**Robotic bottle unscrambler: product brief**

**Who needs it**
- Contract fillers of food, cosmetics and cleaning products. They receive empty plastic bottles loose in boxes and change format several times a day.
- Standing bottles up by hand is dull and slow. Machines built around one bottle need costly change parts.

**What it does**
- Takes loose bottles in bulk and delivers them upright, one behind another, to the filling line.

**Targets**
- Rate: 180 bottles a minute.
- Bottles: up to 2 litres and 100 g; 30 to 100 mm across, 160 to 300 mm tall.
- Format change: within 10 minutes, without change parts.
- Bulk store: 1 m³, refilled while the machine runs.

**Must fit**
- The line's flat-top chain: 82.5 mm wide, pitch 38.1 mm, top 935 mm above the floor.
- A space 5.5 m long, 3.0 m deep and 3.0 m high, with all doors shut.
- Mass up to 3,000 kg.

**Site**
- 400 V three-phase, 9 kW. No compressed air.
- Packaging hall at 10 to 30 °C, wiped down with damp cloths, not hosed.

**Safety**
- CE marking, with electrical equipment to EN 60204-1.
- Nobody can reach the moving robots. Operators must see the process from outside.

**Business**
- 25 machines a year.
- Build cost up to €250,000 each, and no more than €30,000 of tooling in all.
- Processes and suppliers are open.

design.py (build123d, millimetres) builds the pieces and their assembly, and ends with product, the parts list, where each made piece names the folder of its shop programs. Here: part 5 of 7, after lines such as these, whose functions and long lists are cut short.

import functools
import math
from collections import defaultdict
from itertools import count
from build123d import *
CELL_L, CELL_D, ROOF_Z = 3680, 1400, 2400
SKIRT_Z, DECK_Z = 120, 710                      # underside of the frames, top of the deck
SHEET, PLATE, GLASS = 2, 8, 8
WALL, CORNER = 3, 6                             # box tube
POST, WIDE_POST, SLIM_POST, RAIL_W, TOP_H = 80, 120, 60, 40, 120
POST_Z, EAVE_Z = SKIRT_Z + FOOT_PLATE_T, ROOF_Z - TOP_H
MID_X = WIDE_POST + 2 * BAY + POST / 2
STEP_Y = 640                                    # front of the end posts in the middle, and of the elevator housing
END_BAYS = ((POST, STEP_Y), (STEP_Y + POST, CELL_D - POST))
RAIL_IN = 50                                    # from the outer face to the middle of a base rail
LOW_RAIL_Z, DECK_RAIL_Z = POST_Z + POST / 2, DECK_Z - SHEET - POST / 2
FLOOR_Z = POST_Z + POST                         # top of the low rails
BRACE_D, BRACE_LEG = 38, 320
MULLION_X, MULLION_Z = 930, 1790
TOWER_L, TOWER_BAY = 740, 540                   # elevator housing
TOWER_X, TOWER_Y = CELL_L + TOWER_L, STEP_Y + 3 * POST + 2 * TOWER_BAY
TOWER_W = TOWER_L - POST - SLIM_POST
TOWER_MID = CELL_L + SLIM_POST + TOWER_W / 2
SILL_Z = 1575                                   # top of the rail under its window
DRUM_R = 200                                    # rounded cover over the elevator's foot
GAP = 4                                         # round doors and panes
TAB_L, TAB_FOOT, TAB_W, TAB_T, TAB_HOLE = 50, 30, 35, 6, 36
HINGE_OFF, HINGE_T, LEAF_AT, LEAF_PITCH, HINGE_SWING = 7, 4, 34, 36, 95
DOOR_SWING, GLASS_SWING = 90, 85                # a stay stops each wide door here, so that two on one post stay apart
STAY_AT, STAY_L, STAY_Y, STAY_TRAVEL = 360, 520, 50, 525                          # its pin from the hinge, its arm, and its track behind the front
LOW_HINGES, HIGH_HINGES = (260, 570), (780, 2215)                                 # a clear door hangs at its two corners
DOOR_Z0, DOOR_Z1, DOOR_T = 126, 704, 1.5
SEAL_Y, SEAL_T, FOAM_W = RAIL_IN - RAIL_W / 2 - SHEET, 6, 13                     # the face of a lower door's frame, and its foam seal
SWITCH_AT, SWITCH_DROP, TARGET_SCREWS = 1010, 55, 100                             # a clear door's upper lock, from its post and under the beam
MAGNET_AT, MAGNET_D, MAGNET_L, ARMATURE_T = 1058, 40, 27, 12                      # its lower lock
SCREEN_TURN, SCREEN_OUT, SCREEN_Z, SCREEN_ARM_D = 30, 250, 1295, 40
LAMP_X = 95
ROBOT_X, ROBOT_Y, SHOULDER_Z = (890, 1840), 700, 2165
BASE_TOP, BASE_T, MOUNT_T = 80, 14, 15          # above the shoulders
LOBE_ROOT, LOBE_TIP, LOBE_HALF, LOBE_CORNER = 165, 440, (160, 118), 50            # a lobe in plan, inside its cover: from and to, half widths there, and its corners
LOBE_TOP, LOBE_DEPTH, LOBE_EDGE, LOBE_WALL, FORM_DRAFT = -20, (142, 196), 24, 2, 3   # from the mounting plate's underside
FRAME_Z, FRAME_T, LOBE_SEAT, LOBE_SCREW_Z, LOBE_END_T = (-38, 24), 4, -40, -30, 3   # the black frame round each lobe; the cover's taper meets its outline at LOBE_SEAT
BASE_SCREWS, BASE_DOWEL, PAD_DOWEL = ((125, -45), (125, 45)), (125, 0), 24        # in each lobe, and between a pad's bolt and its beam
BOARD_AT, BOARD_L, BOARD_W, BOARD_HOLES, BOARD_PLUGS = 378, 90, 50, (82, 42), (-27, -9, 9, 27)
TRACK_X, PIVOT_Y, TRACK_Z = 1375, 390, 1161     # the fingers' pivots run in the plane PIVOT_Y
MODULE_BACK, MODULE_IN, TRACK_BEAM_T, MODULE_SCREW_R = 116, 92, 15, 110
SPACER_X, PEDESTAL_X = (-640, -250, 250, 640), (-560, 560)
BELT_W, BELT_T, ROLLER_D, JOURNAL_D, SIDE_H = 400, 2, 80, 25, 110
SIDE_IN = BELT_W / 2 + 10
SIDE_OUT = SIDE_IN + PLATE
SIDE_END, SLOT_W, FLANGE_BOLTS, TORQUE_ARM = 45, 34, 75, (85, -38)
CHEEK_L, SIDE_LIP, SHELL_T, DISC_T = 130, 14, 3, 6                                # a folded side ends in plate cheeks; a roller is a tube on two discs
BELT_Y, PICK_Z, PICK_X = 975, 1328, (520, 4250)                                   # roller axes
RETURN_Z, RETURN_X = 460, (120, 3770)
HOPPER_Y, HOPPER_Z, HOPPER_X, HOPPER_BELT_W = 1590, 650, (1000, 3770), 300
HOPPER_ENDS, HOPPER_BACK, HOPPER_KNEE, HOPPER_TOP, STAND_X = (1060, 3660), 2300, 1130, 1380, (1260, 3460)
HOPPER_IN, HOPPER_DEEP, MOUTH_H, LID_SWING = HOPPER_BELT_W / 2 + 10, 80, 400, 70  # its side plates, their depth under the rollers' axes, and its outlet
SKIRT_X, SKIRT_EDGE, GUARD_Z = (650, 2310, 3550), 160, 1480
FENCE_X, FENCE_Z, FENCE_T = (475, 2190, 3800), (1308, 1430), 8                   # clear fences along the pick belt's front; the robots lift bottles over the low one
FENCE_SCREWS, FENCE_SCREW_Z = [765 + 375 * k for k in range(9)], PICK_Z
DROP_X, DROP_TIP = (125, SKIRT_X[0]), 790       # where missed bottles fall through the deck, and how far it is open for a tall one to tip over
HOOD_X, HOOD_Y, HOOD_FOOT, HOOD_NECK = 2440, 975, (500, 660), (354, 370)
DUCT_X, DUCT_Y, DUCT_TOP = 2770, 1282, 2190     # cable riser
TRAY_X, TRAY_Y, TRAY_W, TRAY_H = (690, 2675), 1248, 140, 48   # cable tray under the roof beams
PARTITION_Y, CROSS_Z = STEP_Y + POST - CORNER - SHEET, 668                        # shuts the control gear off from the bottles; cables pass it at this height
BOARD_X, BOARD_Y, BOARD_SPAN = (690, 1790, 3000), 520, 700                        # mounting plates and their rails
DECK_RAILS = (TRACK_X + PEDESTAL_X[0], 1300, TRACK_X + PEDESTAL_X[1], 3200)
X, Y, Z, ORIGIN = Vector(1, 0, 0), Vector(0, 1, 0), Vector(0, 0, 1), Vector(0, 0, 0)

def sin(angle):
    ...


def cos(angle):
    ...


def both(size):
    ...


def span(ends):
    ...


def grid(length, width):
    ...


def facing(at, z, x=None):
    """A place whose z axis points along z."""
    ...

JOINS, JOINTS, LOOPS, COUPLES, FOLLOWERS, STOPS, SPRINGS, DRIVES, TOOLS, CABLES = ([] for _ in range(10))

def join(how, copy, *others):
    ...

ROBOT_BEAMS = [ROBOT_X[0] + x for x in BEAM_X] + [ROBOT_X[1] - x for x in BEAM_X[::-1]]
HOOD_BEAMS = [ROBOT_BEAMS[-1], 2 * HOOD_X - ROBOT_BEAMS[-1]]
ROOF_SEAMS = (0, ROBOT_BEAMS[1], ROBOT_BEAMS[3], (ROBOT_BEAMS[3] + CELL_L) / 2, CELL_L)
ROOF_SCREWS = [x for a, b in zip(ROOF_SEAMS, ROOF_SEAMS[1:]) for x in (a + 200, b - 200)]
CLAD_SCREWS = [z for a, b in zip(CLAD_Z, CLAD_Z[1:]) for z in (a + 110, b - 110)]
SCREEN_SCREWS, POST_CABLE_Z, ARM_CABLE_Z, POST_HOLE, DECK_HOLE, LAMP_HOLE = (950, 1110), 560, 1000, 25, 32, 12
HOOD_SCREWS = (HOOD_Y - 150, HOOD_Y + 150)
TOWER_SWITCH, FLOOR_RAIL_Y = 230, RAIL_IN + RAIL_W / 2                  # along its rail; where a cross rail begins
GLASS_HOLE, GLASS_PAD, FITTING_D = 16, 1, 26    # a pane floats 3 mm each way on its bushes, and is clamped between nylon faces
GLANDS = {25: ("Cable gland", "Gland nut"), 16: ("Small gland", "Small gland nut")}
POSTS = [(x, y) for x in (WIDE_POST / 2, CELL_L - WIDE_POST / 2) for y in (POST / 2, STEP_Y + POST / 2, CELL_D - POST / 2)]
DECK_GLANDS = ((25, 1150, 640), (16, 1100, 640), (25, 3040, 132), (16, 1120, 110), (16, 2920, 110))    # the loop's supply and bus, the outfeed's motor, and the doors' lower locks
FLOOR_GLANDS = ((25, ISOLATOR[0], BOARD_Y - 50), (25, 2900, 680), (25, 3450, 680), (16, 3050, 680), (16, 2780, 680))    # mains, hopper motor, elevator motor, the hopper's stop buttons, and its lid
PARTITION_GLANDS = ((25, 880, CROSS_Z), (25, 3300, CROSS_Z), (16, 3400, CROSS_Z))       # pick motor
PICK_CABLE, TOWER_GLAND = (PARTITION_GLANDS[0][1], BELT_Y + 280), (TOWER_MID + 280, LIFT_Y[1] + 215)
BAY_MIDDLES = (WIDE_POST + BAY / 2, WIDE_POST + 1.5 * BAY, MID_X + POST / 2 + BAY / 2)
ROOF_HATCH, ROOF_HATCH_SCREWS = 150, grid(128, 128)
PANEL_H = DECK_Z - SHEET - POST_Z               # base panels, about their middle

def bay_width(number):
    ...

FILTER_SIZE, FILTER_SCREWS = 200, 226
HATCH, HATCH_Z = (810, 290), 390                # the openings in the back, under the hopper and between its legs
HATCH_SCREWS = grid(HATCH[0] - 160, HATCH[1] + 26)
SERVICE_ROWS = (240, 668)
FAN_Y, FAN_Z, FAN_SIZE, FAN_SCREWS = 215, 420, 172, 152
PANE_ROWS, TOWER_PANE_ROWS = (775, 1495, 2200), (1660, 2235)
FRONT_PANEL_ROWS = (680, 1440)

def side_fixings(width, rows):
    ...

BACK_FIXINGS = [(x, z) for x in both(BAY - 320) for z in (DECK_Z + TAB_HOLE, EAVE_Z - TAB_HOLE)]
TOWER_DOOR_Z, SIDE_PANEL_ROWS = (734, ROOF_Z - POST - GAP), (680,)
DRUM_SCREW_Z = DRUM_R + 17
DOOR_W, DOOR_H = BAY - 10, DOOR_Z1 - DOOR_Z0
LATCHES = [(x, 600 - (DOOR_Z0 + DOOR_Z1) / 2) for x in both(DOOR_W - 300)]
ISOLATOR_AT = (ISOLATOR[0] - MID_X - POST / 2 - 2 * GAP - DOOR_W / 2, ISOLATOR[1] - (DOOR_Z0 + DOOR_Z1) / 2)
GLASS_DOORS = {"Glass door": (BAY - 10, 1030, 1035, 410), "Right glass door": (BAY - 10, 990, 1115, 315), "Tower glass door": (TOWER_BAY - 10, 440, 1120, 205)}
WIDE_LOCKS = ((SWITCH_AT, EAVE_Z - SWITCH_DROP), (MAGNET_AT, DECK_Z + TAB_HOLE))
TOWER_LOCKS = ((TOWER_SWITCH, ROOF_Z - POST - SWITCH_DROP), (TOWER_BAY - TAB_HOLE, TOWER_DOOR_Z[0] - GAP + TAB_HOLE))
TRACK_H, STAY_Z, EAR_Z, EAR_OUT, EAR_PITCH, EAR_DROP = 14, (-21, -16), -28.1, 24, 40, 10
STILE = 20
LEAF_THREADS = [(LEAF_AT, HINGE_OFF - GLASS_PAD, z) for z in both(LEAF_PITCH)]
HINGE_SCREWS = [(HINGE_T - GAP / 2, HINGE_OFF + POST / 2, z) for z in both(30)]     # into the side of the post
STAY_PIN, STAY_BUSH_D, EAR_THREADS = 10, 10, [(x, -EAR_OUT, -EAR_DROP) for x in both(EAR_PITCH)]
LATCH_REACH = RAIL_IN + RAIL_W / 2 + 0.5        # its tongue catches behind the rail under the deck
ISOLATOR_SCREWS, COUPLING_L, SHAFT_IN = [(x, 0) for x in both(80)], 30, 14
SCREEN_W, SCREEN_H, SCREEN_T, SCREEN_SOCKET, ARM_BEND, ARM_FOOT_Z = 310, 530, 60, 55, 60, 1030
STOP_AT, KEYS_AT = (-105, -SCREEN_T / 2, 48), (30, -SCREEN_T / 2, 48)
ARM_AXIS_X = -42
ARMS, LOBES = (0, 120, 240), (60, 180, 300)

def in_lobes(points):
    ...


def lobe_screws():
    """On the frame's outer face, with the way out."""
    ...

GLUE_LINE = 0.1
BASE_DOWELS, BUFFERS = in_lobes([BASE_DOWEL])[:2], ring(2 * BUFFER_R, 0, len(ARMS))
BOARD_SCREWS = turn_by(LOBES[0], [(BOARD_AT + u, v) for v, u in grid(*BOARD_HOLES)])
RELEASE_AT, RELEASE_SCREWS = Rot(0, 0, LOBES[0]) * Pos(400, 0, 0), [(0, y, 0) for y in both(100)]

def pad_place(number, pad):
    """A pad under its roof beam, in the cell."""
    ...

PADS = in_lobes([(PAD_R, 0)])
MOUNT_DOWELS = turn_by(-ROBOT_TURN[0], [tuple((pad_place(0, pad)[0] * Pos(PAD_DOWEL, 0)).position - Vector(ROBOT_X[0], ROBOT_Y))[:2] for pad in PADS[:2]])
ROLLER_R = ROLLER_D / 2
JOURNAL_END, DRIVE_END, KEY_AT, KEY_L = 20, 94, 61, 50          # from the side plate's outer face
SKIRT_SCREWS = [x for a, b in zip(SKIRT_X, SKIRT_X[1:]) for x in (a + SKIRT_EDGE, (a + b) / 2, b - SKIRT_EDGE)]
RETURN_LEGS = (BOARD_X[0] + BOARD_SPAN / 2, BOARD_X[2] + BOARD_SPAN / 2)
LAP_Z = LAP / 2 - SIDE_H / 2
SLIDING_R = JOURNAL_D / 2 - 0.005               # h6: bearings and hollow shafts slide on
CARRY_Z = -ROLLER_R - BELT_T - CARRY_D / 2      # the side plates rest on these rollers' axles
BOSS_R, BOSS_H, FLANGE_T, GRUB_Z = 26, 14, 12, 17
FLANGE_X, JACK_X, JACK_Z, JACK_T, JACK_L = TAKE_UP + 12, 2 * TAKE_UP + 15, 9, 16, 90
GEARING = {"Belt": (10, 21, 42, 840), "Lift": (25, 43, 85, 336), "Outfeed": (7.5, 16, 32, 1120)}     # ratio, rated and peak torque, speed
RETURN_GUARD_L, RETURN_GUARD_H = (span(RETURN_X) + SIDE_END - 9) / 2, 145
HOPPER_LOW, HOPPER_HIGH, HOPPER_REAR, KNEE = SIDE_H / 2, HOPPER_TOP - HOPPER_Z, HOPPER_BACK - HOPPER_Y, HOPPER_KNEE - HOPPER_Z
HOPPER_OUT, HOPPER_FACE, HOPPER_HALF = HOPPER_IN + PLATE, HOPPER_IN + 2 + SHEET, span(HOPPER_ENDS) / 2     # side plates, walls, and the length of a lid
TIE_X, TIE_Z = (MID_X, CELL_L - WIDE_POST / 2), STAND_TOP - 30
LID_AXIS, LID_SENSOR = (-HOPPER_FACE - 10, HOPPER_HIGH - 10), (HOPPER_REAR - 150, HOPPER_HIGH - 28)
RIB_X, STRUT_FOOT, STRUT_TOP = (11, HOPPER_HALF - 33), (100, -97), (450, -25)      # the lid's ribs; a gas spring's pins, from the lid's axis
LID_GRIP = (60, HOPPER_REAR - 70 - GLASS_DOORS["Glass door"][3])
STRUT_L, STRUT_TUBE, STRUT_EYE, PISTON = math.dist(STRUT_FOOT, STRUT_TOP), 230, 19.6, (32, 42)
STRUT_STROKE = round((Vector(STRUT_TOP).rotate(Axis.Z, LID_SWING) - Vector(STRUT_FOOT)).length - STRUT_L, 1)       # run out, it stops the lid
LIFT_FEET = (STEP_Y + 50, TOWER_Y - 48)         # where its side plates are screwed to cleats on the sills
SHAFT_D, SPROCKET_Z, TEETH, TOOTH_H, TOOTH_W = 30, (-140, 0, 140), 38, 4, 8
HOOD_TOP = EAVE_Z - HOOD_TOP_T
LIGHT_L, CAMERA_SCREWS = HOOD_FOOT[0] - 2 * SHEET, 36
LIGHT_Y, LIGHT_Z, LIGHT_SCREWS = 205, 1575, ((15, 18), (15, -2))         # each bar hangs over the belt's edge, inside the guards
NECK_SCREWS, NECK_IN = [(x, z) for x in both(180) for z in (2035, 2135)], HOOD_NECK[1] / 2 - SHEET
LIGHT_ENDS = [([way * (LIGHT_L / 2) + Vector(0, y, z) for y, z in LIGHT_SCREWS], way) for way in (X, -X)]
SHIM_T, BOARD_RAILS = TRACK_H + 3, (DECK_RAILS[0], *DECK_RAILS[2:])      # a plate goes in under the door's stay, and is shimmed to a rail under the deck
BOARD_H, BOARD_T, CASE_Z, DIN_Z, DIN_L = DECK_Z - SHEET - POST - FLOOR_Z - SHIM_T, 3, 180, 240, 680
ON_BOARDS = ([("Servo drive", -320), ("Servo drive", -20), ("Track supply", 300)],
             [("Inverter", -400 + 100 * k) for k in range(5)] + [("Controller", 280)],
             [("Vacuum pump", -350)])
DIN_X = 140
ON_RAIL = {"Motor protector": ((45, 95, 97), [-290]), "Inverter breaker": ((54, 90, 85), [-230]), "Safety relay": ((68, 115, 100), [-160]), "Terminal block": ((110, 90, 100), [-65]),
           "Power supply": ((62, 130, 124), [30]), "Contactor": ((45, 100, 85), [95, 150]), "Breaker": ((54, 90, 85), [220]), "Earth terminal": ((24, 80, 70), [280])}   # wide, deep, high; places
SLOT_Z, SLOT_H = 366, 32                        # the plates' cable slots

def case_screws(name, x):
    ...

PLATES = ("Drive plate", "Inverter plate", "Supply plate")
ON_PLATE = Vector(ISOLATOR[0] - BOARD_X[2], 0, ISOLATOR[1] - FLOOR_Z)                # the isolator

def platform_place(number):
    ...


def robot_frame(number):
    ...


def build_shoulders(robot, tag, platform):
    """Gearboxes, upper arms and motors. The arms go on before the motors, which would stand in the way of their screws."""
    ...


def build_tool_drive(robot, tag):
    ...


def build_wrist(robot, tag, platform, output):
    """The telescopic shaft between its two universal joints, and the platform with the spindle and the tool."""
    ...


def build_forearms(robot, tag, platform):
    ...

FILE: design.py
def build_robot(cell, number):
    tag, platform = f"R{number + 1}", platform_place(number)
    robot = cell.group(f"robot {number + 1}", robot_frame(number))
    robot.put("Robot base", Pos())
    robot.each("Arm buffer", [Pos(*p, BASE_TOP - BASE_T) for p in BUFFERS], -Z * 12)
    build_shoulders(robot, tag, platform)
    output = build_tool_drive(robot, tag)
    lobes, frame = [Rot(0, 0, a) * Pos(0, 0, BASE_TOP) for a in LOBES], robot.group(f"{tag} mounting frame")
    mount = frame.put("Robot mount", Pos(0, 0, BASE_TOP))
    for place in lobes:
        frame.put("Lobe frame", place, Z * 60, weld=[mount])
    robot.fit(frame, Z * 240)
    for p in BASE_DOWELS:
        robot.dowel(6, 24, (*p, BASE_TOP + MOUNT_T - 24), Z, [mount])
    release = robot.moved(Pos(0, 0, BASE_TOP + MOUNT_T) * RELEASE_AT)
    release.put("Brake release", Pos(), Z * OUT)
    release.screws(4, 12, [Vector(p) + Z * 3 for p in RELEASE_SCREWS], Z)
    robot.screws(8, 25, [(*p, BASE_TOP + MOUNT_T) for p in in_lobes(BASE_SCREWS)], Z)
    robot.each("Board spacer", [Pos(*p, BASE_TOP - 8) for p in BOARD_SCREWS], -Z * 10)
    robot.put("Brake board", Rot(0, 0, LOBES[0]) * facing((BOARD_AT, 0, BASE_TOP - 8), -Z, Y), -Z * 10)
    robot.screws(3, 16, [(*p, BASE_TOP - 9.6) for p in BOARD_SCREWS], -Z)
    for k, place in enumerate(lobes, 1):
        lobe = robot.group(f"{tag} lobe {k}", place)
        cover = lobe.put("Lobe cover", Pos())
        lobe.put("Lobe end", upright((LOBE_ROOT - GLUE_LINE - LOBE_END_T, 0, 0), X), -X * 10, glue=[cover])
        robot.fit(lobe, -Z * 160)
        for at, out in lobe_screws():
            robot.moved(place).screws(5, 10, [at + out * (LOBE_WALL + 0.8)], out, kind="Button screw")
    build_wrist(robot, tag, platform, output)
    build_forearms(robot, tag, platform)
    cell.fit(robot, -Z * 180, -X * 120, -Y * 1400)
    pads = cell.moved(robot_frame(number))
    pads.screws(12, 35, [(*p, EAVE_Z - SHOULDER_Z) for p in PADS], Z)
    for p in MOUNT_DOWELS:
        pads.dowel(6, 30, (*p, EAVE_Z - SHOULDER_Z - 30), Z, [mount])


# ---------------------------------------------------------------- assembly: frame and covers
OUT = 30                                        # a move that frees a piece which only lies against others
DOOR_EDGES = [((WIDE_POST, 0, 0), X), ((MID_X - POST / 2, 0, 0), -X), ((MID_X + POST / 2, 0, 0), X)]       # each front door's post, and the way it runs
FRAME_EARTHS = [Vector(edge) + along * 35 + Vector(0, RAIL_IN, FLOOR_Z) for edge, along in DOOR_EDGES]
DOOR_EARTHS = [Vector(edge) + along * 90 + Vector(0, DOOR_T, 400) for edge, along in DOOR_EDGES]
MAIN_EARTH = Vector(BOARD_X[2] + BOARD_SPAN / 2 - RAIL_W / 2, BOARD_Y - 130, LOW_RAIL_Z)
BACK_EARTH, HOPPER_EARTH = Vector(STAND_X[0] + 130, CELL_D - CORNER, 180), Vector(STAND_X[0] + SLIM_POST / 2, HOPPER_Y + POST / 2 - HOPPER_OUT, 180)


def upright(at, out):
    """A place on a wall: z points out of it and y up."""
    return facing(at, out, Z.cross(out))


def lying(start, way):
    """A place for a tube that runs along way, with its y up."""
    return facing(start, way, Z.cross(way))


def stay_points(edge, along, under, depth, turn):
    """A wide door's stay with the door turned open: its pin on the door, whose shoe stands depth behind the door's face, and its slider in the track."""
    axis, out = Vector(edge) + along * (GAP / 2) - Y * HINGE_OFF + Z * under, HINGE_OFF + depth + EAR_OUT
    x, y = STAY_AT * cos(turn) + out * sin(turn), out * cos(turn) - STAY_AT * sin(turn)
    return axis + along * x + Y * y, axis + along * (x + math.sqrt(STAY_L ** 2 - (STAY_Y + HINGE_OFF - y) ** 2)) + Y * (STAY_Y + HINGE_OFF)


LOW_STAY, HIGH_STAY = (DECK_RAIL_Z - POST / 2, DOOR_T + STILE), (EAVE_Z, GLASS + GLASS_PAD)                # what each hangs under, and its shoe's depth


def feet(bench, spots):
    for x, y in spots:
        foot = bench.group(f"foot at {x:.0f}, {y:.0f}", Pos(x, y))
        foot.put("Foot", Pos())
        foot.put("Lock nut", Pos(0, 0, SKIRT_Z - 18), Z * 90)
        bench.fit(foot, -Z * 70)


def standing(bench, piece, plate, place):
    """A post with its foot plate."""
    post = bench.put(piece, Pos(0, 0, POST_Z) * place, Z * OUT)
    bench.put(plate, Pos(0, 0, SKIRT_Z) * place, -Z * OUT, weld=[post])
    return post


def build_frame(cell):
    """All that is welded in place. Gives the copies that later steps fasten to."""
    left, right = ([standing(cell, "Screen post" if (x, y) == POSTS[0] else "Post", "Wide foot plate", Pos(x, y)) for x, y in side] for side in (POSTS[:3], POSTS[3:]))
    middle = [standing(cell, piece, "Foot plate", Pos(MID_X, y)) for piece, y in (("Door post", POST / 2), ("Rear post", CELL_D - POST / 2))]
    rails = {}
    for z in (LOW_RAIL_Z, DECK_RAIL_Z):
        for k, y, out in ((0, RAIL_IN, -Y), (-1, CELL_D - RAIL_IN, Y)):
            rails[z, k] = [cell.put("Long rail", lying((WIDE_POST, y, z), X), out * POST, weld=[left[k], middle[k]]),
                           cell.put("Short rail", lying((MID_X + POST / 2, y, z), X), out * POST, weld=[middle[k], right[k]])]
        for posts, x, out in ((left, WIDE_POST / 2, -X), (right, CELL_L - RAIL_IN, X)):
            for k, piece in enumerate(("Front end rail", "Rear end rail")):
                if (z, x, k) != (DECK_RAIL_Z, CELL_L - RAIL_IN, 1):         # the return belt leaves here
                    rails[z, x, k] = cell.put(piece, lying((x, END_BAYS[k][0], z), Y), out * POST, weld=posts[k:k + 2])
    floor = {x: cell.put("Floor rail", lying((x, FLOOR_RAIL_Y, LOW_RAIL_Z), Y), -Z * 100, weld=[rails[LOW_RAIL_Z, k][x > MID_X] for k in (0, -1)])
             for x in [x + dx for x in BOARD_X for dx in both(BOARD_SPAN)]}
    for x in RETURN_LEGS:
        for side in (-1, 1):
            cell.put("Return leg", upright((x, BELT_Y + side * SIDE_OUT, FLOOR_Z), Y * side), Z * OUT, weld=[floor[x]])
        fit_carry_roller(cell, f"return carry roller {RETURN_LEGS.index(x) + 1}", x, RETURN_Z, PLATE)
    for at in FRAME_EARTHS:
        cell.put("Earth stud", Pos(at), Z * OUT, weld=[rails[LOW_RAIL_Z, 0][at.X > MID_X]])
    cell.put("Earth stud", facing(MAIN_EARTH, -X), -X * OUT, weld=[floor[MAIN_EARTH.X + RAIL_W / 2]])
    for x, rail in floor.items():
        cell.put("Tab", facing((x, BOARD_Y + BOARD_T, FLOOR_Z), -X, Z), Z * OUT, weld=[rail])
    walls = [cell.put(piece, upright((0, PARTITION_Y + SHEET, 0), -Y), Z * 100, -Y * 20, Z * 2300, weld=[post, *(rail for x, rail in floor.items() if (x > MID_X) == k)])
             for k, (piece, post) in enumerate((("Long partition", left[1]), ("Short partition", right[1])))]
    join("weld", *walls)
    under = {x: cell.put("Deck rail", lying((x, FLOOR_RAIL_Y, DECK_RAIL_Z), Y), Z * 100, weld=[rails[DECK_RAIL_Z, k][x > MID_X] for k in (0, -1)]) for x in DECK_RAILS}
    cell.put("Middle rail", lying((MID_X, POST, DECK_RAIL_Z), Y), Z * 100, weld=middle)
    cell.put("Fan plate", upright((CELL_L - RAIL_IN - RAIL_W / 2, FAN_Y, FAN_Z), -X), -X * 80, Z * 600, weld=[rails[z, CELL_L - RAIL_IN, 0] for z in (LOW_RAIL_Z, DECK_RAIL_Z)])
    decks = [cell.put(piece, Pos(0, 0, DECK_Z - SHEET), Z * 1600, weld=[rails[DECK_RAIL_Z, k][side] for k in (0, -1)]) for side, piece in enumerate(("Left deck", "Right deck"))]
    for x, rail in under.items():
        join("weld", rail, decks[x > MID_X])
    for wall, over in zip(walls, decks):
        join("weld", wall, over)
    for x in BAY_MIDDLES:
        cell.put("Door frame", upright((x, SEAL_Y + SHEET, 0), -Y), -Y * 40, weld=[rails[z, 0][x > MID_X] for z in (LOW_RAIL_Z, DECK_RAIL_Z)])
    skirts = [[cell.put(piece, Pos(sum(SKIRT_X[k:k + 2]) / 2, BELT_Y + side * SIDE_OUT, DECK_Z) * Rot(0, 0, 90 + 90 * side), Z * 1600, weld=[decks[k]]) for side in (-1, 1)]
              for k, piece in enumerate(("Long skirt", "Short skirt"))]
    for x in (DECK_RAILS[0], *DECK_RAILS[2:]):
        cell.put("Skirt web", Pos(x - 15, BELT_Y, DECK_Z) * Rot(0, 0, -90), Z * 600, weld=[decks[x > MID_X], *skirts[x > MID_X]])
    level = POST_Z + PANEL_H / 2
    cell.put("Front end panel", upright((CORNER + SHEET, sum(END_BAYS[0]) / 2, level), -X), -X * OUT, weld=left[:2])
    cell.put("Louvre panel", upright((CELL_L - CORNER - SHEET, sum(END_BAYS[0]) / 2, level), X), X * OUT, weld=right[:2])
    backs = [cell.put("Back panel", upright((x, CELL_D - CORNER - SHEET, level), Y), Y * OUT, weld=posts) for x, posts in zip(BAY_MIDDLES, ([left[2]], [middle[1]], [middle[1], right[2]]))]
    cell.put("Earth stud", facing(BACK_EARTH, Y), Y * OUT, weld=[backs[1]])

    level = ROOF_Z - TOP_H / 2
    front = cell.put("Front beam", lying((0, POST / 2, level), X), Z * OUT, weld=[left[0], middle[0], right[0]])
    rear = cell.put("Rear beam", lying((CELL_L, CELL_D - POST / 2, level), -X), Z * OUT, weld=[left[2], middle[1], right[2]])
    cell.put("End beam", lying((POST / 2, CELL_D, level), -Y), Z * 130, weld=[front, rear, left[1]])
    cell.put("End beam", lying((CELL_L - POST / 2, 0, level), Y), Z * 130, weld=[front, rear, right[1]])
    beams = {x: cell.put("Hood beam" if x in HOOD_BEAMS else "Robot beam", lying((x, POST, level), Y), Z * 130, weld=[front, rear]) for x in sorted({*ROBOT_BEAMS, *HOOD_BEAMS})}
    for number in range(2):
        for place, x in (pad_place(number, pad) for pad in PADS):
            cell.put("Robot pad", place, -Z * OUT, weld=[beams[x]])
    for post, x, side in ((left[0], WIDE_POST, 1), (middle[0], MID_X - POST / 2, -1), (middle[0], MID_X + POST / 2, 1)):
        cell.put("Brace", facing((x, POST / 2 + 4, EAVE_Z - BRACE_LEG), (side, 0, 1), (-side, 0, 1)), Vector(side, 0, -1) * OUT, weld=[post, front])
    mullion = cell.put("Mullion", Pos(MULLION_X, CELL_D - POST / 2 - 10, DECK_Z), Y * POST, weld=[decks[0]])
    cell.put("Transom", lying((WIDE_POST, CELL_D - POST / 2 - 10, MULLION_Z - 20), X), Y * POST, weld=[left[2], mullion])
    cell.put("Duct stay", upright((DUCT_X, CELL_D - POST, 0), -Y), -Z * 100, Y * 100, weld=[rear])
    cell.put("Cable duct", Pos(DUCT_X, DUCT_Y, DECK_Z), X * 100, Y * 200, weld=[decks[1], "Duct stay-1"])
    cell.put("Cable tray", Pos(TRAY_X[0], TRAY_Y, EAVE_Z), -Z * OUT, weld=[beam for x, beam in beams.items() if x > TRAY_X[0]])
    shaft = cell.group("drop shaft")
    back = shaft.put("Drop shaft back", upright((DROP_X[0], BELT_Y, 0), -X))
    for y in (SIDE_IN + SHEET, -SIDE_IN):
        shaft.put("Drop shaft side", upright((0, BELT_Y + y, 0), -Y), X * OUT, weld=[back])
    cell.fit(shaft, Z * 100, -X * 700)
    join("weld", back, decks[0])
    for x in PEDESTAL_X:
        stand = cell.moved(Pos(TRACK_X + x, PIVOT_Y + MODULE_BACK + TRACK_BEAM_T))
        foot = stand.put("Pedestal foot", Pos(0, 0, DECK_Z), -Y * 700, weld=[decks[0]])
        stand.put("Pedestal", Pos(0, 0, TRACK_Z), -Y * 600, weld=[foot])
    tracks = {}
    for k, (edge, along) in enumerate(DOOR_EDGES, 1):
        for door, stay, swing, over in (("lower door", LOW_STAY, DOOR_SWING, rails[DECK_RAIL_Z, 0][k == 3]), ("glass door", HIGH_STAY, GLASS_SWING, front)):
            tracks[f"{door} {k}"] = cell.put("Stay track", facing(stay_points(edge, along, *stay, swing)[1], Z, along), -Z * OUT, -Y * 200, weld=[over])
    sheets = [cell.put(piece, Pos(0, 0, POST_Z - DOOR_T), -Z * OUT, weld=[walls[side], *(rails[LOW_RAIL_Z, k][side] for k in (0, -1)), *(rails[LOW_RAIL_Z, x, k] for k in (0, 1))])
              for side, (piece, x) in enumerate((("Floor sheet", WIDE_POST / 2), ("Gland sheet", CELL_L - RAIL_IN)))]
    join("weld", *sheets)
    return {"left": left, "middle": middle, "right": right, "rear": rear, "decks": decks, "tracks": tracks}


def build_tower_frame(cell, frame):
    x0, x1 = CELL_L + SLIM_POST / 2, TOWER_X - POST / 2
    ys = [STEP_Y + POST / 2 + k * (POST + TOWER_BAY) for k in range(3)]
    inner = [cell.put("Tower slim post", Pos(x0, ys[0], POST_Z), X * OUT, weld=[frame["right"][1]])]
    top = ROOF_Z - POST / 2
    long_rail = cell.put("Tower long rail", lying((x0, ys[0] + POST / 2, top), Y), X * OUT, weld=inner)
    inner.append(standing(cell, "Clad slim post", "Slim foot plate", Pos(x0, ys[2])))
    join("weld", inner[1], long_rail)
    across = [[cell.put("Tower rail", lying((x0 + SLIM_POST / 2, y, z), X), X * OUT, weld=[post]) for z in zs]
              for post, y, zs in ((inner[0], ys[0], (LOW_RAIL_Z, SILL_Z - POST / 2, top)), (inner[1], ys[2], (LOW_RAIL_Z, top)))]
    outer = [cell.put("Tower door post", Pos(x1, ys[0], POST_Z) * Rot(0, 0, 90), X * OUT, weld=across[0]), None,
             cell.put("Clad post", Pos(x1, ys[2], POST_Z), X * OUT, weld=across[1])]
    sides = [cell.put("Tower switch rail" if (k, z) == (0, top) else "Tower side rail", lying((x1, ys[k] + POST / 2, z), Y), X * 100, weld=[outer[2 * k]]) for k in range(2) for z in (LOW_RAIL_Z, top)]
    outer[1] = cell.put("Tower post", Pos(x1, ys[1], POST_Z), X * 100, weld=sides)
    cell.put("Tower inner panel", upright((CELL_L + CORNER, 0, 0), X), -X * OUT, weld=[inner[1], long_rail])
    cell.put("Tower low panel", upright((CELL_L + CORNER, 0, 0), X), -X * OUT, weld=[inner[1]])
    floor = cell.put("Tower floor", Pos(0, 0, POST_Z - SHEET), -Z * OUT, weld=[across[0][0], across[1][0], sides[0], sides[2]])
    cell.put("Deck grommet", facing((*TOWER_GLAND, POST_Z - SHEET), -Z), -Z * 10, snap=[floor])
    cell.put("Tower roof", Pos(CELL_L, 0, ROOF_Z), Z * OUT, weld=[long_rail, across[0][2], across[1][1]])
    frame.update(inner=inner, outer=outer, sills=[across[0][0], across[1][0]], tower_foot=(x0, ys[2]))


def screwed_covers(frame):
    """Each pane or panel: piece, middle of its bay on the outer face, the way out, and its fixings (x, z, way to what carries the tab, that copy)."""
    def between(width, rows, posts):
        return [(x, z, X * math.copysign(1, x), posts[x > 0]) for x, z in side_fixings(width, rows)]

    left, right, tower = frame["left"], frame["right"], [frame["inner"][0], frame["outer"][0]]
    return [("Front end pane", (0, sum(END_BAYS[0]) / 2), -X, between(bay_width(0), PANE_ROWS, left[1::-1])),
            ("Rear end pane", (0, sum(END_BAYS[1]) / 2), -X, between(bay_width(1), PANE_ROWS, left[:0:-1])),
            ("Service panel", (0, sum(END_BAYS[1]) / 2), -X, between(bay_width(1), SERVICE_ROWS, left[:0:-1])),
            ("Outfeed pane", (CELL_L, sum(END_BAYS[0]) / 2), X, between(bay_width(0), PANE_ROWS, right[:2])),
            *[("Back pane", (middle, CELL_D), Y, [(x, z, Y if z > SILL_Z else -Y, frame["rear"] if z > SILL_Z else frame["decks"][middle > MID_X]) for x, z in BACK_FIXINGS]) for middle in BAY_MIDDLES],
            ("Tower pane", (TOWER_MID, STEP_Y), -Y, between(TOWER_W, TOWER_PANE_ROWS, tower)),
            ("Tower front panel", (TOWER_MID, STEP_Y), -Y, between(TOWER_W, FRONT_PANEL_ROWS, tower)),
            ("Tower side panel", (TOWER_X, STEP_Y + POST + TOWER_BAY / 2), X, between(TOWER_BAY, SIDE_PANEL_ROWS, frame["outer"][:2])),
            ("Round cover", (TOWER_MID, STEP_Y), -Y, between(TOWER_W, [SKIRT_Z + DRUM_R + DRUM_SCREW_Z], tower))]


def is_glass(piece):
    return "pane" in piece.split()

def build_tabs(cell, frame):
    for piece, middle, out, fixings in screwed_covers(frame):
        wall = cell.moved(upright((*middle, 0), out))
        for x, z, toward, carrier in fixings:
            wall.put("Tab", facing(Vector(x, z, -GLASS - GLASS_PAD * is_glass(piece)) + toward * TAB_HOLE, toward.cross(Z), -toward), Z * OUT, weld=[carrier])
    behind_glass = GLASS + GLASS_PAD + ARMATURE_T + MAGNET_L
    for edge, along in DOOR_EDGES:
        at = Vector(edge) + along * MAGNET_AT + Vector(0, behind_glass, DECK_Z)
        cell.put("Tab", facing(at, -X, Z), -Y * 100, weld=[frame["decks"][at.X > MID_X]])
    cell.put("Tab", facing((TOWER_X - behind_glass, STEP_Y + POST + TOWER_BAY, TOWER_LOCKS[1][1]), -Z, -Y), X * 100, weld=[frame["outer"][1]])
    for x, post in zip(TIE_X, (frame["middle"][1], frame["right"][2])):
        cell.put("Tab", facing((x, CELL_D, TIE_Z), -Z, Y), Y * OUT, weld=[post])
    for y, sill in zip(LIFT_FEET, frame["sills"]):
        for x in (-SIDE_IN, SIDE_OUT):
            cell.put("Tab", facing((TOWER_MID + x, y, FLOOR_Z), Y, Z), Z * OUT, weld=[sill])


def fit_covers(cell, covers):
    for piece, middle, out, fixings in covers:
        wall, thick = cell.moved(upright((*middle, 0), out)), GLASS if is_glass(piece) else SHEET
        if thick == GLASS:
            wall.each("Glass pad", [Pos(x, z, -GLASS - GLASS_PAD) for x, z, *_ in fixings], Z * OUT)
        if piece == "Round cover":
            cover = cell.group("round cover", Pos(TOWER_MID, STEP_Y + GLASS - SHEET, SKIRT_Z + DRUM_R))
            shell = cover.put(piece, Pos())
            for x, way in ((GAP / 2 - TOWER_W / 2, -X), (TOWER_W / 2 - GAP / 2 - SHEET, X)):
                cover.put("Round cover end", upright((x, 0, 0), X), way * OUT, weld=[shell])
            cell.fit(cover, -Y * 120)
        else:
            wall.put(piece, Pos(0, 0, -GLASS / 2 if thick == GLASS else -GLASS), Z * (800 if piece == "Outfeed pane" else OUT))
        wall.screws(6, 16 if thick == GLASS else 8, [(x, z, thick - GLASS) for x, z, *_ in fixings], Z, kind="Button screw", washer="Glass bush" if thick == GLASS else None)


def fit_glands(bench, glands, out, wall, outside, inside):
    """outside and inside: the ways out for a gland and for its nut."""
    for d, at in glands:
        bench.put(GLANDS[d][0], facing(at, out), out * 10, *outside)
        bench.put(GLANDS[d][1], facing(Vector(at) - out * wall, out), -out * 10, *inside)


def build_covers(cell, frame):
    for x in BAY_MIDDLES:
        back = cell.moved(upright((x, CELL_D - CORNER, HATCH_Z), Y))
        back.put("Hatch", Pos(), Z * OUT)
        back.screws(5, 12, [(*p, SHEET) for p in HATCH_SCREWS], Z, kind="Button screw")
    end = cell.moved(upright((CORNER, sum(END_BAYS[0]) / 2, POST_Z + PANEL_H / 2), -X))
    end.put("Outlet filter", Pos(), Z * OUT)
    end.screws(5, 16, [(*p, 5) for p in grid(FILTER_SCREWS, FILTER_SCREWS)], Z, kind="Button screw")
    fit_covers(cell, [cover for cover in screwed_covers(frame) if cover[0] != "Outfeed pane"])
    for piece in ("Low cladding", "Middle cladding", "Top cladding"):
        cell.put(piece, Pos(CELL_L, 0, 0), (X + Y) * OUT)
    cell.screws(6, 12, [(x, TOWER_Y + SHEET, z) for x in (CELL_L + SLIM_POST / 2, TOWER_X - POST / 2) for z in CLAD_SCREWS], Y, kind="Button screw")
    for piece, x in zip(("Left roof", "Middle roof", "Camera roof", "Plain roof"), ROOF_SEAMS):
        cell.put(piece, Pos(x, 0, ROOF_Z), Z * 100)
    cell.screws(5, 12, [(x, y, ROOF_Z + SHEET) for x in ROOF_SCREWS for y in (POST / 2, CELL_D - POST / 2)], Z, kind="Button screw")
    hatch = cell.moved(Pos(HOOD_X, HOOD_Y, ROOF_Z + SHEET))
    hatch.put("Roof hatch", Pos(), Z * OUT)
    hatch.screws(5, 12, [(*p, SHEET) for p in ROOF_HATCH_SCREWS], Z, kind="Button screw")


def hang_door(cell, door, edge, along, inward, tray, way_in, **more):
    """Hinges on the group door, welded to its tray or screwed through its glass, and the door on the post whose edge is at edge. way_in gives the way out for a screw from a height."""
    heights, base, leaf = (LOW_HINGES, "Hinge base", "Hinge leaf") if tray else (HIGH_HINGES, "Glass hinge base", "Glass hinge leaf")
    axis = Vector(edge) + along * (GAP / 2) - inward * HINGE_OFF
    places = [facing(axis + Z * z, along.cross(inward), along) for z in heights]
    seats = [(place * Pos(*p)).position for place in places for p in LEAF_THREADS]
    if not tray:
        door.each("Glass pad", [facing(seat, inward) for seat in seats], -inward * OUT)
    pairs = [door.unit([(base, place, "frame"), (leaf, place, None)], -along * (45 if tray else 125)) for place in places]
    if tray:
        join("weld", tray, *(moving for _, moving in pairs))
    else:
        door.screws(6, 16, [seat + inward * (GLASS_PAD + GLASS) for seat in seats], inward, kind="Button screw", washer="Glass bush")
    cell.fit(door, -inward * 150)
    for place, z in zip(places, heights):
        cell.screws(5, 16, [(place * Pos(*p)).position for p in HINGE_SCREWS], along, *way_in(z), kind="Button screw")
    cell.joint(door.name, "hinge", "frame", door.body, axis + Z * heights[0], inward.cross(along), **more)
    return pairs[0][::-1]


def through_glass(door, piece, place, seats, inward, length):
    """A fitting on a clear door's inner face, screwed from outside. seats: on the door's outer face."""
    door.each("Glass pad", [facing(seat + inward * GLASS, inward) for seat in seats], inward * OUT)
    fitting = door.put(piece, place, inward * OUT)
    door.screws(6, length, seats, -inward, kind="Button screw", washer="Glass bush")
    return fitting


def set_stay_arm(cell, name, pin, slider):
    """The arm goes into its track before the door is hung."""
    return cell.put("Stay arm", facing(pin, Z, slider - pin), -Z * 20, -Y * 200, body=f"{name} stay")


def close_stay(cell, name, pin, slider, arm, track, swing, *way_in):
    stay = f"{name} stay"
    cell.put("Pivot screw", facing(pin + Z * (EAR_Z - 9.9), -Z), -Z * 24, *way_in, body=stay)
    cell.joint(stay, "hinge", name, stay, pin + Z * EAR_Z, Z)
    LOOPS.append({"type": "slot", "between": ["frame", stay], "at": cell.point(*(slider - Z * (TRACK_H - 4))), "axis": [0, 0, 1], "along": [1, 0, 0]})
    STOPS.append({"joint": name, "at": swing, "between": [arm, track]})


def through_cabinet(y, z):
    """The way out from there, along the front of the control gear and through the outlet filter's opening."""
    return Y * (275 - y), Z * (POST_Z + PANEL_H / 2 - z), -X * CELL_L


def build_lower_doors(cell, frame):
    for k, (edge, along) in enumerate(DOOR_EDGES, 1):
        name, middle = f"lower door {k}", Vector(edge) + along * (2 * GAP + DOOR_W / 2) + Z * (DOOR_Z0 + DOOR_H / 2)
        door, (pin, slider) = cell.group(name, body=name), stay_points(edge, along, *LOW_STAY, 0)
        cell.put("Door seal", upright(middle + Y * SEAL_Y, -Y), -Y * OUT, glue=[f"Door frame-{k}"])
        arm = set_stay_arm(cell, name, pin, slider)
        face = door.moved(Pos(middle))
        tray = face.put("Isolator door" if k == 3 else "Lower door", Pos())
        for reach in (2 * GAP + DOOR_T + STILE / 2, GAP / 2 + STAY_AT):
            stile = door.put("Door stile", Pos(Vector(edge) + along * reach + Vector(0, DOOR_T + STILE / 2, DOOR_Z0 + 2 * DOOR_T)), Y * OUT, weld=[tray])
        shoe = door.put("Stay shoe", Pos(pin + Z * EAR_Z), Y * OUT, weld=[stile])
        door.put("Stay bush", Pos(pin + Z * EAR_Z), Z * 12, press=[shoe])
        door.put("Earth stud", facing(DOOR_EARTHS[k - 1], Y), Y * OUT, weld=[tray])
        locks = {f"lock {2 * k - 1 + n}": upright((x, 0, z), -Y) for n, (x, z) in enumerate(LATCHES)}
        pairs = [face.unit([("Latch", place, None), ("Latch core", place, lock)], -Y * 80) for lock, place in locks.items()]
        face.each("Latch nut", [place * Pos(0, 0, -DOOR_T) for place in locks.values()], Y * 80)
        if k == 3:
            place = upright((ISOLATOR_AT[0], 0, ISOLATOR_AT[1]), -Y)
            for piece, way in (("Door coupling", Y), ("Isolator plate", -Y), ("Isolator knob", -Y)):
                face.put(piece, place, way * OUT)
        hang_door(cell, door, edge, along, Y, tray, lambda z: through_cabinet(POST / 2, z), range=[0, DOOR_SWING], after=dict.fromkeys(locks, 90))
        close_stay(cell, name, pin, slider, arm, frame["tracks"][name], DOOR_SWING, *through_cabinet(pin.Y, pin.Z - 55))
        for (lock, place), pair in zip(locks.items(), pairs):
            at = (face.frame * place).position
            way_in = through_cabinet(LATCH_REACH + 14, at.Z + 20)
            cell.put("Latch tongue", face.frame * place, Y * 10, *way_in, body=lock)
            cell.screws(6, 12, [at + Y * (LATCH_REACH + 4)], Y, *way_in, kind="Button screw", washer="Washer M6", body=lock)
            cell.joint(lock, "hinge", name, lock, at, -Y, holds_by=pair)


def build_glass_doors(cell, frame):
    """Each is locked at both free corners: by its safety switch at the top, and by a magnet at the bottom."""
    doors = [(*edge, Y, piece, grip, WIDE_LOCKS) for edge, piece, grip in zip(DOOR_EDGES, ("Glass door", "Glass door", "Right glass door"), ("Long handle", "Long handle", "Handle"))]
    doors.append(((TOWER_X, STEP_Y + POST, 0), Y, -X, "Tower glass door", "Short handle", TOWER_LOCKS))
    for k, (edge, along, inward, piece, grip, locks) in enumerate(doors, 1):
        name, behind_glass, (upper, lower) = f"glass door {k}", inward * (GLASS + GLASS_PAD), (Vector(edge) + along * reach + Z * z for reach, z in locks)
        holder = cell.moved(facing(upper + inward * (POST / 2 - 5) + Z * SWITCH_DROP, Z, inward.cross(Z)))
        holder.put("Door switch", Pos(), -Z * 5, -Y * 80)
        holder.screws(5, 16, [(x, 0, -5) for x in both(80)], -Z)
        holder = cell.moved(upright(lower + behind_glass + inward * (ARMATURE_T + MAGNET_L), -inward))
        holder.put("Door magnet", Pos(), Z * 60)
        holder.screws(6, 16, [(0, 0, 10)], Z, Z * 60)
        width, reach, low, length = GLASS_DOORS[piece]
        door = cell.group(name, body=name)
        door.put(piece, facing(Vector(edge) + along * (2 * GAP + width / 2) + inward * (GLASS / 2), along.cross(Z), along))
        foot = Vector(edge) + along * reach + Z * low
        door.each("Glass pad", [facing(foot + Z * z, -inward) for z in (0, length)], -inward * OUT)
        door.put(grip, facing(foot - inward * GLASS_PAD, -inward, Z), -inward * OUT)
        door.screws(6, 20, [foot + inward * GLASS + Z * z for z in (0, length)], inward, kind="Button screw", washer="Glass bush")
        through_glass(door, "Switch target", upright(upper + behind_glass, inward), [upper + along * x for x in both(TARGET_SCREWS)], inward, 20)
        through_glass(door, "Armature", upright(lower + behind_glass, inward), [lower], inward, 20)
        if locks == TOWER_LOCKS:                # this narrow door stops on its hinges
            lugs = hang_door(cell, door, edge, along, inward, None, lambda z: (-X * 100, -Z * 40, -Y * 300), range=[0, HINGE_SWING])
            STOPS.append({"joint": name, "at": HINGE_SWING, "between": lugs})
        else:
            pin, slider = stay_points(edge, along, *HIGH_STAY, 0)
            arm, ear = set_stay_arm(cell, name, pin, slider), pin + Z * EAR_Z
            shoe = through_glass(door, "Stay shoe", Pos(ear), [ear + Vector(p) - behind_glass for p in EAR_THREADS], inward, 20)
            door.put("Stay bush", Pos(ear), Z * 12, press=[shoe])
            hang_door(cell, door, edge, along, inward, None, lambda z: (Y * 100, Z * 1600), range=[0, GLASS_SWING])
            close_stay(cell, name, pin, slider, arm, frame["tracks"][name], GLASS_SWING, Y * 130, -X * CELL_L)


ARM_PLACE = Pos(ARM_AXIS_X, POST / 2, 0) * Rot(0, 0, 180 + SCREEN_TURN)
SCREEN_PLACE = ARM_PLACE * Pos(SCREEN_OUT, 0, SCREEN_Z) * Rot(0, 0, 180)


def build_screen(cell):
    post = cell.moved(Pos(0, POST / 2, 0))
    post.put("Post grommet", facing((0, 0, ARM_CABLE_Z), -X), -X * 10, snap=["Screen post-1"])
    post.put("Arm socket", Pos(), -X * OUT)
    post.screws(6, 20, [(-8, 0, z) for z in SCREEN_SCREWS], -X)
    cell.put("Screen arm", ARM_PLACE * Pos(0, 0, ARM_FOOT_Z), Z * 80)
    post.screws(8, 12, [(ARM_AXIS_X, -SCREEN_ARM_D / 2 - 12, ARM_FOOT_Z + 40)], -Y, kind="Set screw")
    screen = cell.moved(SCREEN_PLACE)
    case, bezel, glass, keys = screen.unit([(piece, Pos(), None) for piece in ("Screen case", "Screen bezel", "Screen glass")] + [("Screen keys", upright(KEYS_AT, -Y), None)], Z * 60)
    join("glue", case, bezel, keys)
    join("glue", bezel, glass)
    screen.put("Stop button", upright(STOP_AT, -Y), -Y * 12)
    screen.screws(8, 10, [(0, SCREEN_ARM_D / 2 + 10, 30)], Y, kind="Set screw")
    lamp = cell.moved(Pos(LAMP_X, POST / 2, ROOF_Z + SHEET))
    lamp.put("Lamp grommet", Pos(), Z * 12, snap=["Front beam-1"])
    lamp.unit([(piece, Pos(), None) for piece in ("Lamp foot", "Green lamp", "Red lamp")], Z * OUT)
    lamp.screws(5, 16, [(15, y, 5) for y in both(44)], Z)


def build_hood(cell):
    hood = cell.group("camera hood", Pos(HOOD_X, HOOD_Y, 0))
    top = hood.put("Hood top", Pos(0, 0, HOOD_TOP))
    sides = [hood.put("Hood side", Rot(0, 0, turn), -Z * OUT, weld=[top]) for turn in (90, 270)]
    for turn, out in ((0, -Y), (180, Y)):
        hood.put("Hood front", Rot(0, 0, turn), out * OUT, weld=[top, *sides])
    hood.put("Camera", Pos(0, 0, HOOD_TOP), -Z * 800)
    hood.screws(4, 10, [(*p, EAVE_Z) for p in grid(CAMERA_SCREWS, CAMERA_SCREWS)], Z)
    hood.put("Hood baffle", Pos(), -Z * 700)
    for turn in (0, 180):
        hood.moved(Rot(0, 0, turn)).screws(5, 12, [(x, -HOOD_NECK[1] / 2, z) for x, z in NECK_SCREWS], -Y, kind="Button screw")
        light = hood.moved(Rot(0, 0, turn) * Pos(0, -LIGHT_Y, LIGHT_Z))
        light.put("Light bar", Pos(), -Z * 110)
        for ends, way in LIGHT_ENDS:
            light.screws(5, 10, [end + way * SHEET for end in ends], way, kind="Button screw")
    cell.fit(hood, -Z * 5, -Y * 70, X * 600, -Z * 15, -Y * 1400)
    cell.screws(6, 16, [(x, y, HOOD_TOP) for x in HOOD_BEAMS for y in HOOD_SCREWS], -Z)


def build_control_gear(cell):
    cell.put("Deck grommet", Pos(*PICK_CABLE, DECK_Z), Z * 10, snap=["Left deck-1"])
    cell.put("Post grommet", facing((WIDE_POST / 2, POST, POST_CABLE_Z), Y), Y * 30, X * 200, -Y * 300, snap=["Screen post-1"])
    fit_glands(cell, [(d, (x, y, DECK_Z)) for d, x, y in DECK_GLANDS], Z, SHEET, (Z * 70, -Y * 800), (-Z * 200, -Y * 700))
    fit_glands(cell, [(d, (x, y, POST_Z - DOOR_T)) for d, x, y in FLOOR_GLANDS], -Z, DOOR_T, (), (Z * 150, -Y * 750))
    cell.put("Cable entry", upright((DUCT_X, PARTITION_Y, CROSS_Z), -Y), -Y * 60, -Z * 200, -Y * 700, snap=["Short partition-1"])
    for k, piece in enumerate(PLATES):
        board = cell.group(piece.lower(), Pos(BOARD_X[k], BOARD_Y, FLOOR_Z))
        plate = board.put(piece, Pos())
        board.put("Edge strip", Pos(0, 0, SLOT_Z - SLOT_H / 2), Z * 10, -Y * 10, glue=[plate])
        for name, x in ON_BOARDS[k]:
            board.put(name, Pos(x, 0, CASE_Z), -Y * OUT)
        board.screws(5, 16, [(x, -3, z) for name, at in ON_BOARDS[k] for x, _, z in case_screws(name, at)], -Y)
        if k == 2:
            rail = board.put("DIN rail", Pos(DIN_X, 0, DIN_Z), -Y * OUT)
            for name, (_, places) in ON_RAIL.items():
                for x in places:
                    board.put(name, Pos(DIN_X + x, 0, DIN_Z), X * (DIN_L / 2 - x + 60), clamp=[rail])
            board.screws(5, 16, [(DIN_X + x, -1, DIN_Z) for x in both(DIN_L - 24)], -Y)
            switch = board.moved(upright(ON_PLATE, -Y))
            switch.unit([("Isolator", Pos(), None), ("Isolator shaft", Pos(), None)], Z * OUT)
            switch.screws(5, 16, [(*p, 3) for p in ISOLATOR_SCREWS], Z)
        cell.fit(board, -Y * 600)
        cell.screws(6, 16, [(BOARD_X[k] + x, BOARD_Y, FLOOR_Z + TAB_HOLE) for x in both(BOARD_SPAN)], -Y, -Y * 600)
        head = Vector(BOARD_RAILS[k], BOARD_Y - 17, FLOOR_Z + BOARD_H)
        cell.put("Plate shim", Pos(head), -Y * 60, -Z * 30, -Y * 500)
        cell.screws(6, 35, [head - Z * BOARD_T], -Z, -Y * 600)
    fan = cell.moved(upright((CELL_L - RAIL_IN - RAIL_W / 2 - 3, FAN_Y, FAN_Z), -X))
    fan.put("Fan", Pos(), Z * 110, X * 320)
    fan.screws(5, 16, [(*p, 6) for p in grid(FAN_SCREWS, FAN_SCREWS)], Z, Z * 110, X * 320)


# ---------------------------------------------------------------- assembly: conveyors
def fit_roller(axis, name, piece, out, *moves, jacks=(), sprockets=()):
    """A roller, or a shaft with sprockets (piece, z), in its two flange bearings; gives the shaft and what the belt lies on.
    axis: a bench whose z is the roller's; moves: its way out of the slots; jacks: the side plates of a tail roller.
    A take-up is clamped by hexagon bolts, which a spanner reaches from the side."""
    sides = [axis.moved(Rot(turn, 0, 0) * Pos(0, 0, out)) for turn in (0, 180)]
    for side, plate in zip(sides, jacks[::-1]):
        side.put("Jack block", upright((JACK_X, 0, 0), X), Z * OUT, weld=[plate])
    kind = "Take-up" if jacks else "Bearing"
    roller = axis.group(f"{name} roller", body=name)
    copy = roller.put(piece, Pos())
    wheel = key_sprockets(roller, copy, out, sprockets) if sprockets else weld_shell(roller, copy, out)
    axis.fit(roller, *moves)
    for side, reach in zip(sides, (JOURNAL_END if "idle" in piece.lower() else DRIVE_END, JOURNAL_END)):
        side.unit([(f"{kind} housing", Pos(), None), (f"{kind} insert", Pos(), name)], Z * (reach + 5))
        side.screws(8, 20, [(0, y, FLANGE_T) for y in both(FLANGE_BOLTS)], Z, kind="Bolt" if jacks else "Screw")
        side.screws(4, 5, [(-SLIDING_R - 5, 0, GRUB_Z)], -X, kind="Set screw", body=name)
        if jacks:
            jack = side.moved(upright((0, 0, JACK_Z), X))
            jack.put("Nut M8", Pos(0, 0, JACK_X + JACK_T), Z * 10)
            jack.screws(8, JACK_L, [(0, 0, FLANGE_X + JACK_L)], Z, kind="Bolt")
    axis.joint(name, "hinge", "frame", name, ORIGIN, Z)
    return copy, wheel


def weld_shell(roller, copy, out):
    face = out - PLATE - 4
    discs = [roller.put("Roller disc", facing(way * (face - DISC_T - 2), way), way * (DRIVE_END + OUT), weld=[copy]) for way in (Z, -Z)]
    return roller.put("Roller shell" if out == SIDE_OUT else "Hopper roller shell", Pos(), -Z * (2 * out + OUT), weld=discs)


def key_sprockets(roller, copy, out, sprockets):
    wheels = []
    for piece, z in sprockets:
        roller.put("Key", Pos((SHAFT_D - JOURNAL_D) / 2, 0, z), X * 10, press=[copy])
        wheels.append(roller.put(piece, Pos(0, 0, z), Z * (out + DRIVE_END + KEY_L - z)))
        roller.screws(6, 12, [(-SHAFT_D / 2 - 12, 0, z + 18)], -X, kind="Set screw")
    return wheels[len(wheels) // 2]


def fit_carry_roller(cell, name, x, z, wall):
    """Under a belt's return run, between two skirts or legs."""
    axis = cell.moved(facing((x, BELT_Y, z + CARRY_Z), Y, X))
    axis.unit([("Carry axle", Pos(), None), ("Carry roller", Pos(), name)], -Y * 60)
    for way in (Z, -Z):
        axis.screws(8, 20 if wall == PLATE else 16, [way * (SIDE_OUT + wall)], way, kind="Button screw")
    axis.joint(name, "hinge", "frame", name, ORIGIN, Z)


def fit_gearmotor(axis, name, copy, out, kind="Belt"):
    side = axis.moved(Pos(0, 0, out))
    side.put("Key", Pos(0, 0, KEY_AT), X * 10, body=name, press=[copy])
    motor = side.unit([(f"{kind} gearmotor", Pos(), None), (f"{kind} hollow shaft", Pos(), name)], Z * 72)
    side.screws(8, 20, [(0, 0, DRIVE_END + 4)], Z, body=name)
    side.screws(8, 40, [(*TORQUE_ARM, 32)], Z)
    _, rated, peak, speed = GEARING[kind]
    DRIVES.append({"joint": name, "by": motor, "rated": rated, "peak": peak, "speed": speed, "brake": True})


def lay_belt(bench, piece, place, name, driver, followers):
    loop = bench.copy(piece, place)
    bench.step([loop], in_place="wound")        # drawn round its rollers and closed there by its pin
    COUPLES.extend({"follows": joint, "drive": name, "between": [copy, driver], "belt": loop} for joint, copy in followers.items())


def conveyor_frame(bench, kind, ends, cheeks, half=SIDE_IN):
    """Bed, folded sides and their left and right cheeks, welded; the bench's origin is on the left roller's axis. Gives the sides and both pairs of cheeks, front first."""
    beds = [bench.put(f"{kind} bed", Pos(x, 0, ROLLER_R), X * OUT) for x in (CHEEK_L, span(ends) / 2)]
    sides = [bench.put(f"{kind} {hand} side", Pos(), out * OUT, weld=beds) for hand, out in (("front", -Y), ("rear", Y))]
    return sides, *([bench.put(piece, upright((x, y - way * PLATE / 2, 0), Y * way), X * way * OUT, weld=[side]) for y, side in zip(both(2 * half + PLATE), sides)]
                    for piece, x, way in zip(cheeks, (0, span(ends)), (-1, 1)))


def conveyor_works(bench, kind, ends, driven, cheeks, shafts=("Drive shaft", "Idle shaft"), out=SIDE_OUT):
    """Rollers, bearings, gearmotor and belt. cheeks: those at the tail."""
    name, idle = f"{kind.lower()} belt", f"{kind.lower()} idler"
    drive = bench.moved(facing((span(ends) * driven, 0, 0), Y, -X if driven else X))
    tail = bench.moved(facing((span(ends) * (1 - driven), 0, 0), Y, X if driven else -X))
    copy, driver = fit_roller(drive, name, shafts[0], out, -X * 140)
    _, follower = fit_roller(tail, idle, shafts[1], out, -X * 140, jacks=cheeks)
    fit_gearmotor(drive, name, copy, out)
    lay_belt(bench, f"{kind} belt", Pos(), name, driver, {idle: follower})


def build_pick(cell):
    for k in range(2):
        fit_carry_roller(cell, f"pick carry roller {k + 1}", sum(SKIRT_X[k:k + 2]) / 2, PICK_Z, 3)
    pick = cell.group("pick conveyor", Pos(PICK_X[0], BELT_Y, PICK_Z))
    sides, _, tail = conveyor_frame(pick, "Pick", PICK_X, ("Drive cheek", "Tail cheek"))
    pick.put("Back guard", Pos(0, SIDE_IN + 4, 0), Z * OUT, weld=sides[1:])
    pick.put("Loading guard", Pos(span(PICK_X), 0, 0), Z * OUT, weld=sides[:1])
    in_cell = pick.moved(Pos(-PICK_X[0], 0, -PICK_Z))
    in_cell.put("Chute guard", upright((0, SIDE_IN + 4, 0), -Y), Z * OUT, weld=sides[1:])
    conveyor_works(pick, "Pick", PICK_X, 0, tail)
    for piece in ("Front fence", "Infeed fence"):
        in_cell.put(piece, upright((0, -SIDE_OUT, 0), -Y), -Y * OUT)
    in_cell.screws(6, 20, [(x, -SIDE_OUT - FENCE_T, FENCE_SCREW_Z) for x in FENCE_SCREWS], -Y, kind="Button screw", washer="Glass bush")
    cell.fit(pick, Z * 280, -X * 4350)
    for side in (-1, 1):
        cell.screws(6, 16, [(x, BELT_Y + side * (SIDE_OUT + 3), PICK_Z + LAP_Z) for x in SKIRT_SCREWS], Y * side, kind="Button screw")


def build_return(cell):
    """It lies between its legs, and is screwed to the rear ones, which the hatches in the back reach. The partition's glands go in before it."""
    fit_glands(cell, [(d, (x, PARTITION_Y + SHEET, z)) for d, x, z in PARTITION_GLANDS], Y, SHEET, (Y * 40, -Z * 170, -X * 80, Y * 800), (-Y * 60, -Z * 200, -Y * 700))
    back = cell.group("return conveyor", Pos(RETURN_X[0], BELT_Y, RETURN_Z))
    sides, tail, _ = conveyor_frame(back, "Return", RETURN_X, ("Tail cheek", "Drive cheek"))
    guards = [[back.put("Return guard", upright((x, y, 0), -Y), Z * OUT, weld=[side]) for x in (0, RETURN_GUARD_L)] for side, y in zip(sides, (-SIDE_IN, SIDE_IN + SHEET))]
    back.put("Return stop", upright(ORIGIN, X), Z * 110, weld=[first for first, _ in guards])
    conveyor_works(back, "Return", RETURN_X, 1, tail)
    cell.fit(back, Z * 21, -X * 3900)
    cell.screws(6, 20, [(x + dx, BELT_Y + SIDE_OUT + PLATE, RETURN_Z + LAP_Z) for x in RETURN_LEGS for dx in both(16)], Y, Y * 250)


def build_lid(top, front):
    """The left half of the hopper's top opens for filling; two gas springs hold it up from 50 degrees on. top: a bench at the walls' left end."""
    name, axis = "hopper lid", top.moved(upright((0, *LID_AXIS), X))
    for x in RIB_X:
        axis.put("Strut bracket", Pos(0, 0, x), X * 60, Y * 200, weld=[front])
    lid = top.group(name, body=name)
    sheet = lid.put("Hopper lid", Pos(0, 0, HOPPER_HIGH))
    on_axis = lid.moved(upright((0, *LID_AXIS), X))
    for x in RIB_X:
        on_axis.put("Lid rib", Pos(0, 0, x), -Y * OUT, weld=[sheet])
    lid.put("Long handle", facing((*LID_GRIP, HOPPER_HIGH + DOOR_T), Z, Y), Z * OUT)
    lid.screws(6, 12, [(LID_GRIP[0], y, HOPPER_HIGH) for y in (LID_GRIP[1], HOPPER_REAR - 70)], -Z, kind="Button screw")
    hinges = [on_axis.unit([("Lid hinge base", Pos(0, 0, x), "frame"), ("Lid hinge leaf", Pos(0, 0, x), None)], -X * 70) for x in (70, HOPPER_HALF - 70)]
    top.fit(lid, Z * 70)
    for base, leaf in hinges:
        join("weld", base, front)
        join("weld", leaf, sheet)
    foot, head = Vector(STRUT_FOOT), Vector(STRUT_TOP)
    way = (head - foot).normalized()
    for k, (x, out) in enumerate(((RIB_X[0] + PLATE, Z), (RIB_X[1], -Z)), 1):
        strut, tube, stem = axis.moved(Pos(Z * x + out * 10)), f"gas spring {k}", f"gas spring rod {k}"
        pair = strut.unit([("Strut tube", facing(foot, Z, way), tube), ("Strut rod", facing(head, Z, -way), stem)], out * 200, -Y * 100, Z * 1300, Y * 300)
        for at, body in ((foot, "frame"), (head, name)):
            strut.put("Strut screw", facing(at + out * 10, out), out * 200, -Y * 100, Z * 1300, Y * 300, body=body)
        strut.joint(tube, "hinge", "frame", tube, foot, Z)
        strut.joint(stem, "slide", tube, stem, foot + way * STRUT_TUBE, way, range=[0, STRUT_STROKE])
        LOOPS.append({"between": [stem, name], "at": strut.point(*head), "axis": strut.way(Z)})
    axis.joint(name, "hinge", "frame", name, Z * 70, Z, range=[0, LID_SWING], holds_by=pair)
    STOPS.append({"joint": name, "at": LID_SWING, "between": pair[::-1]})
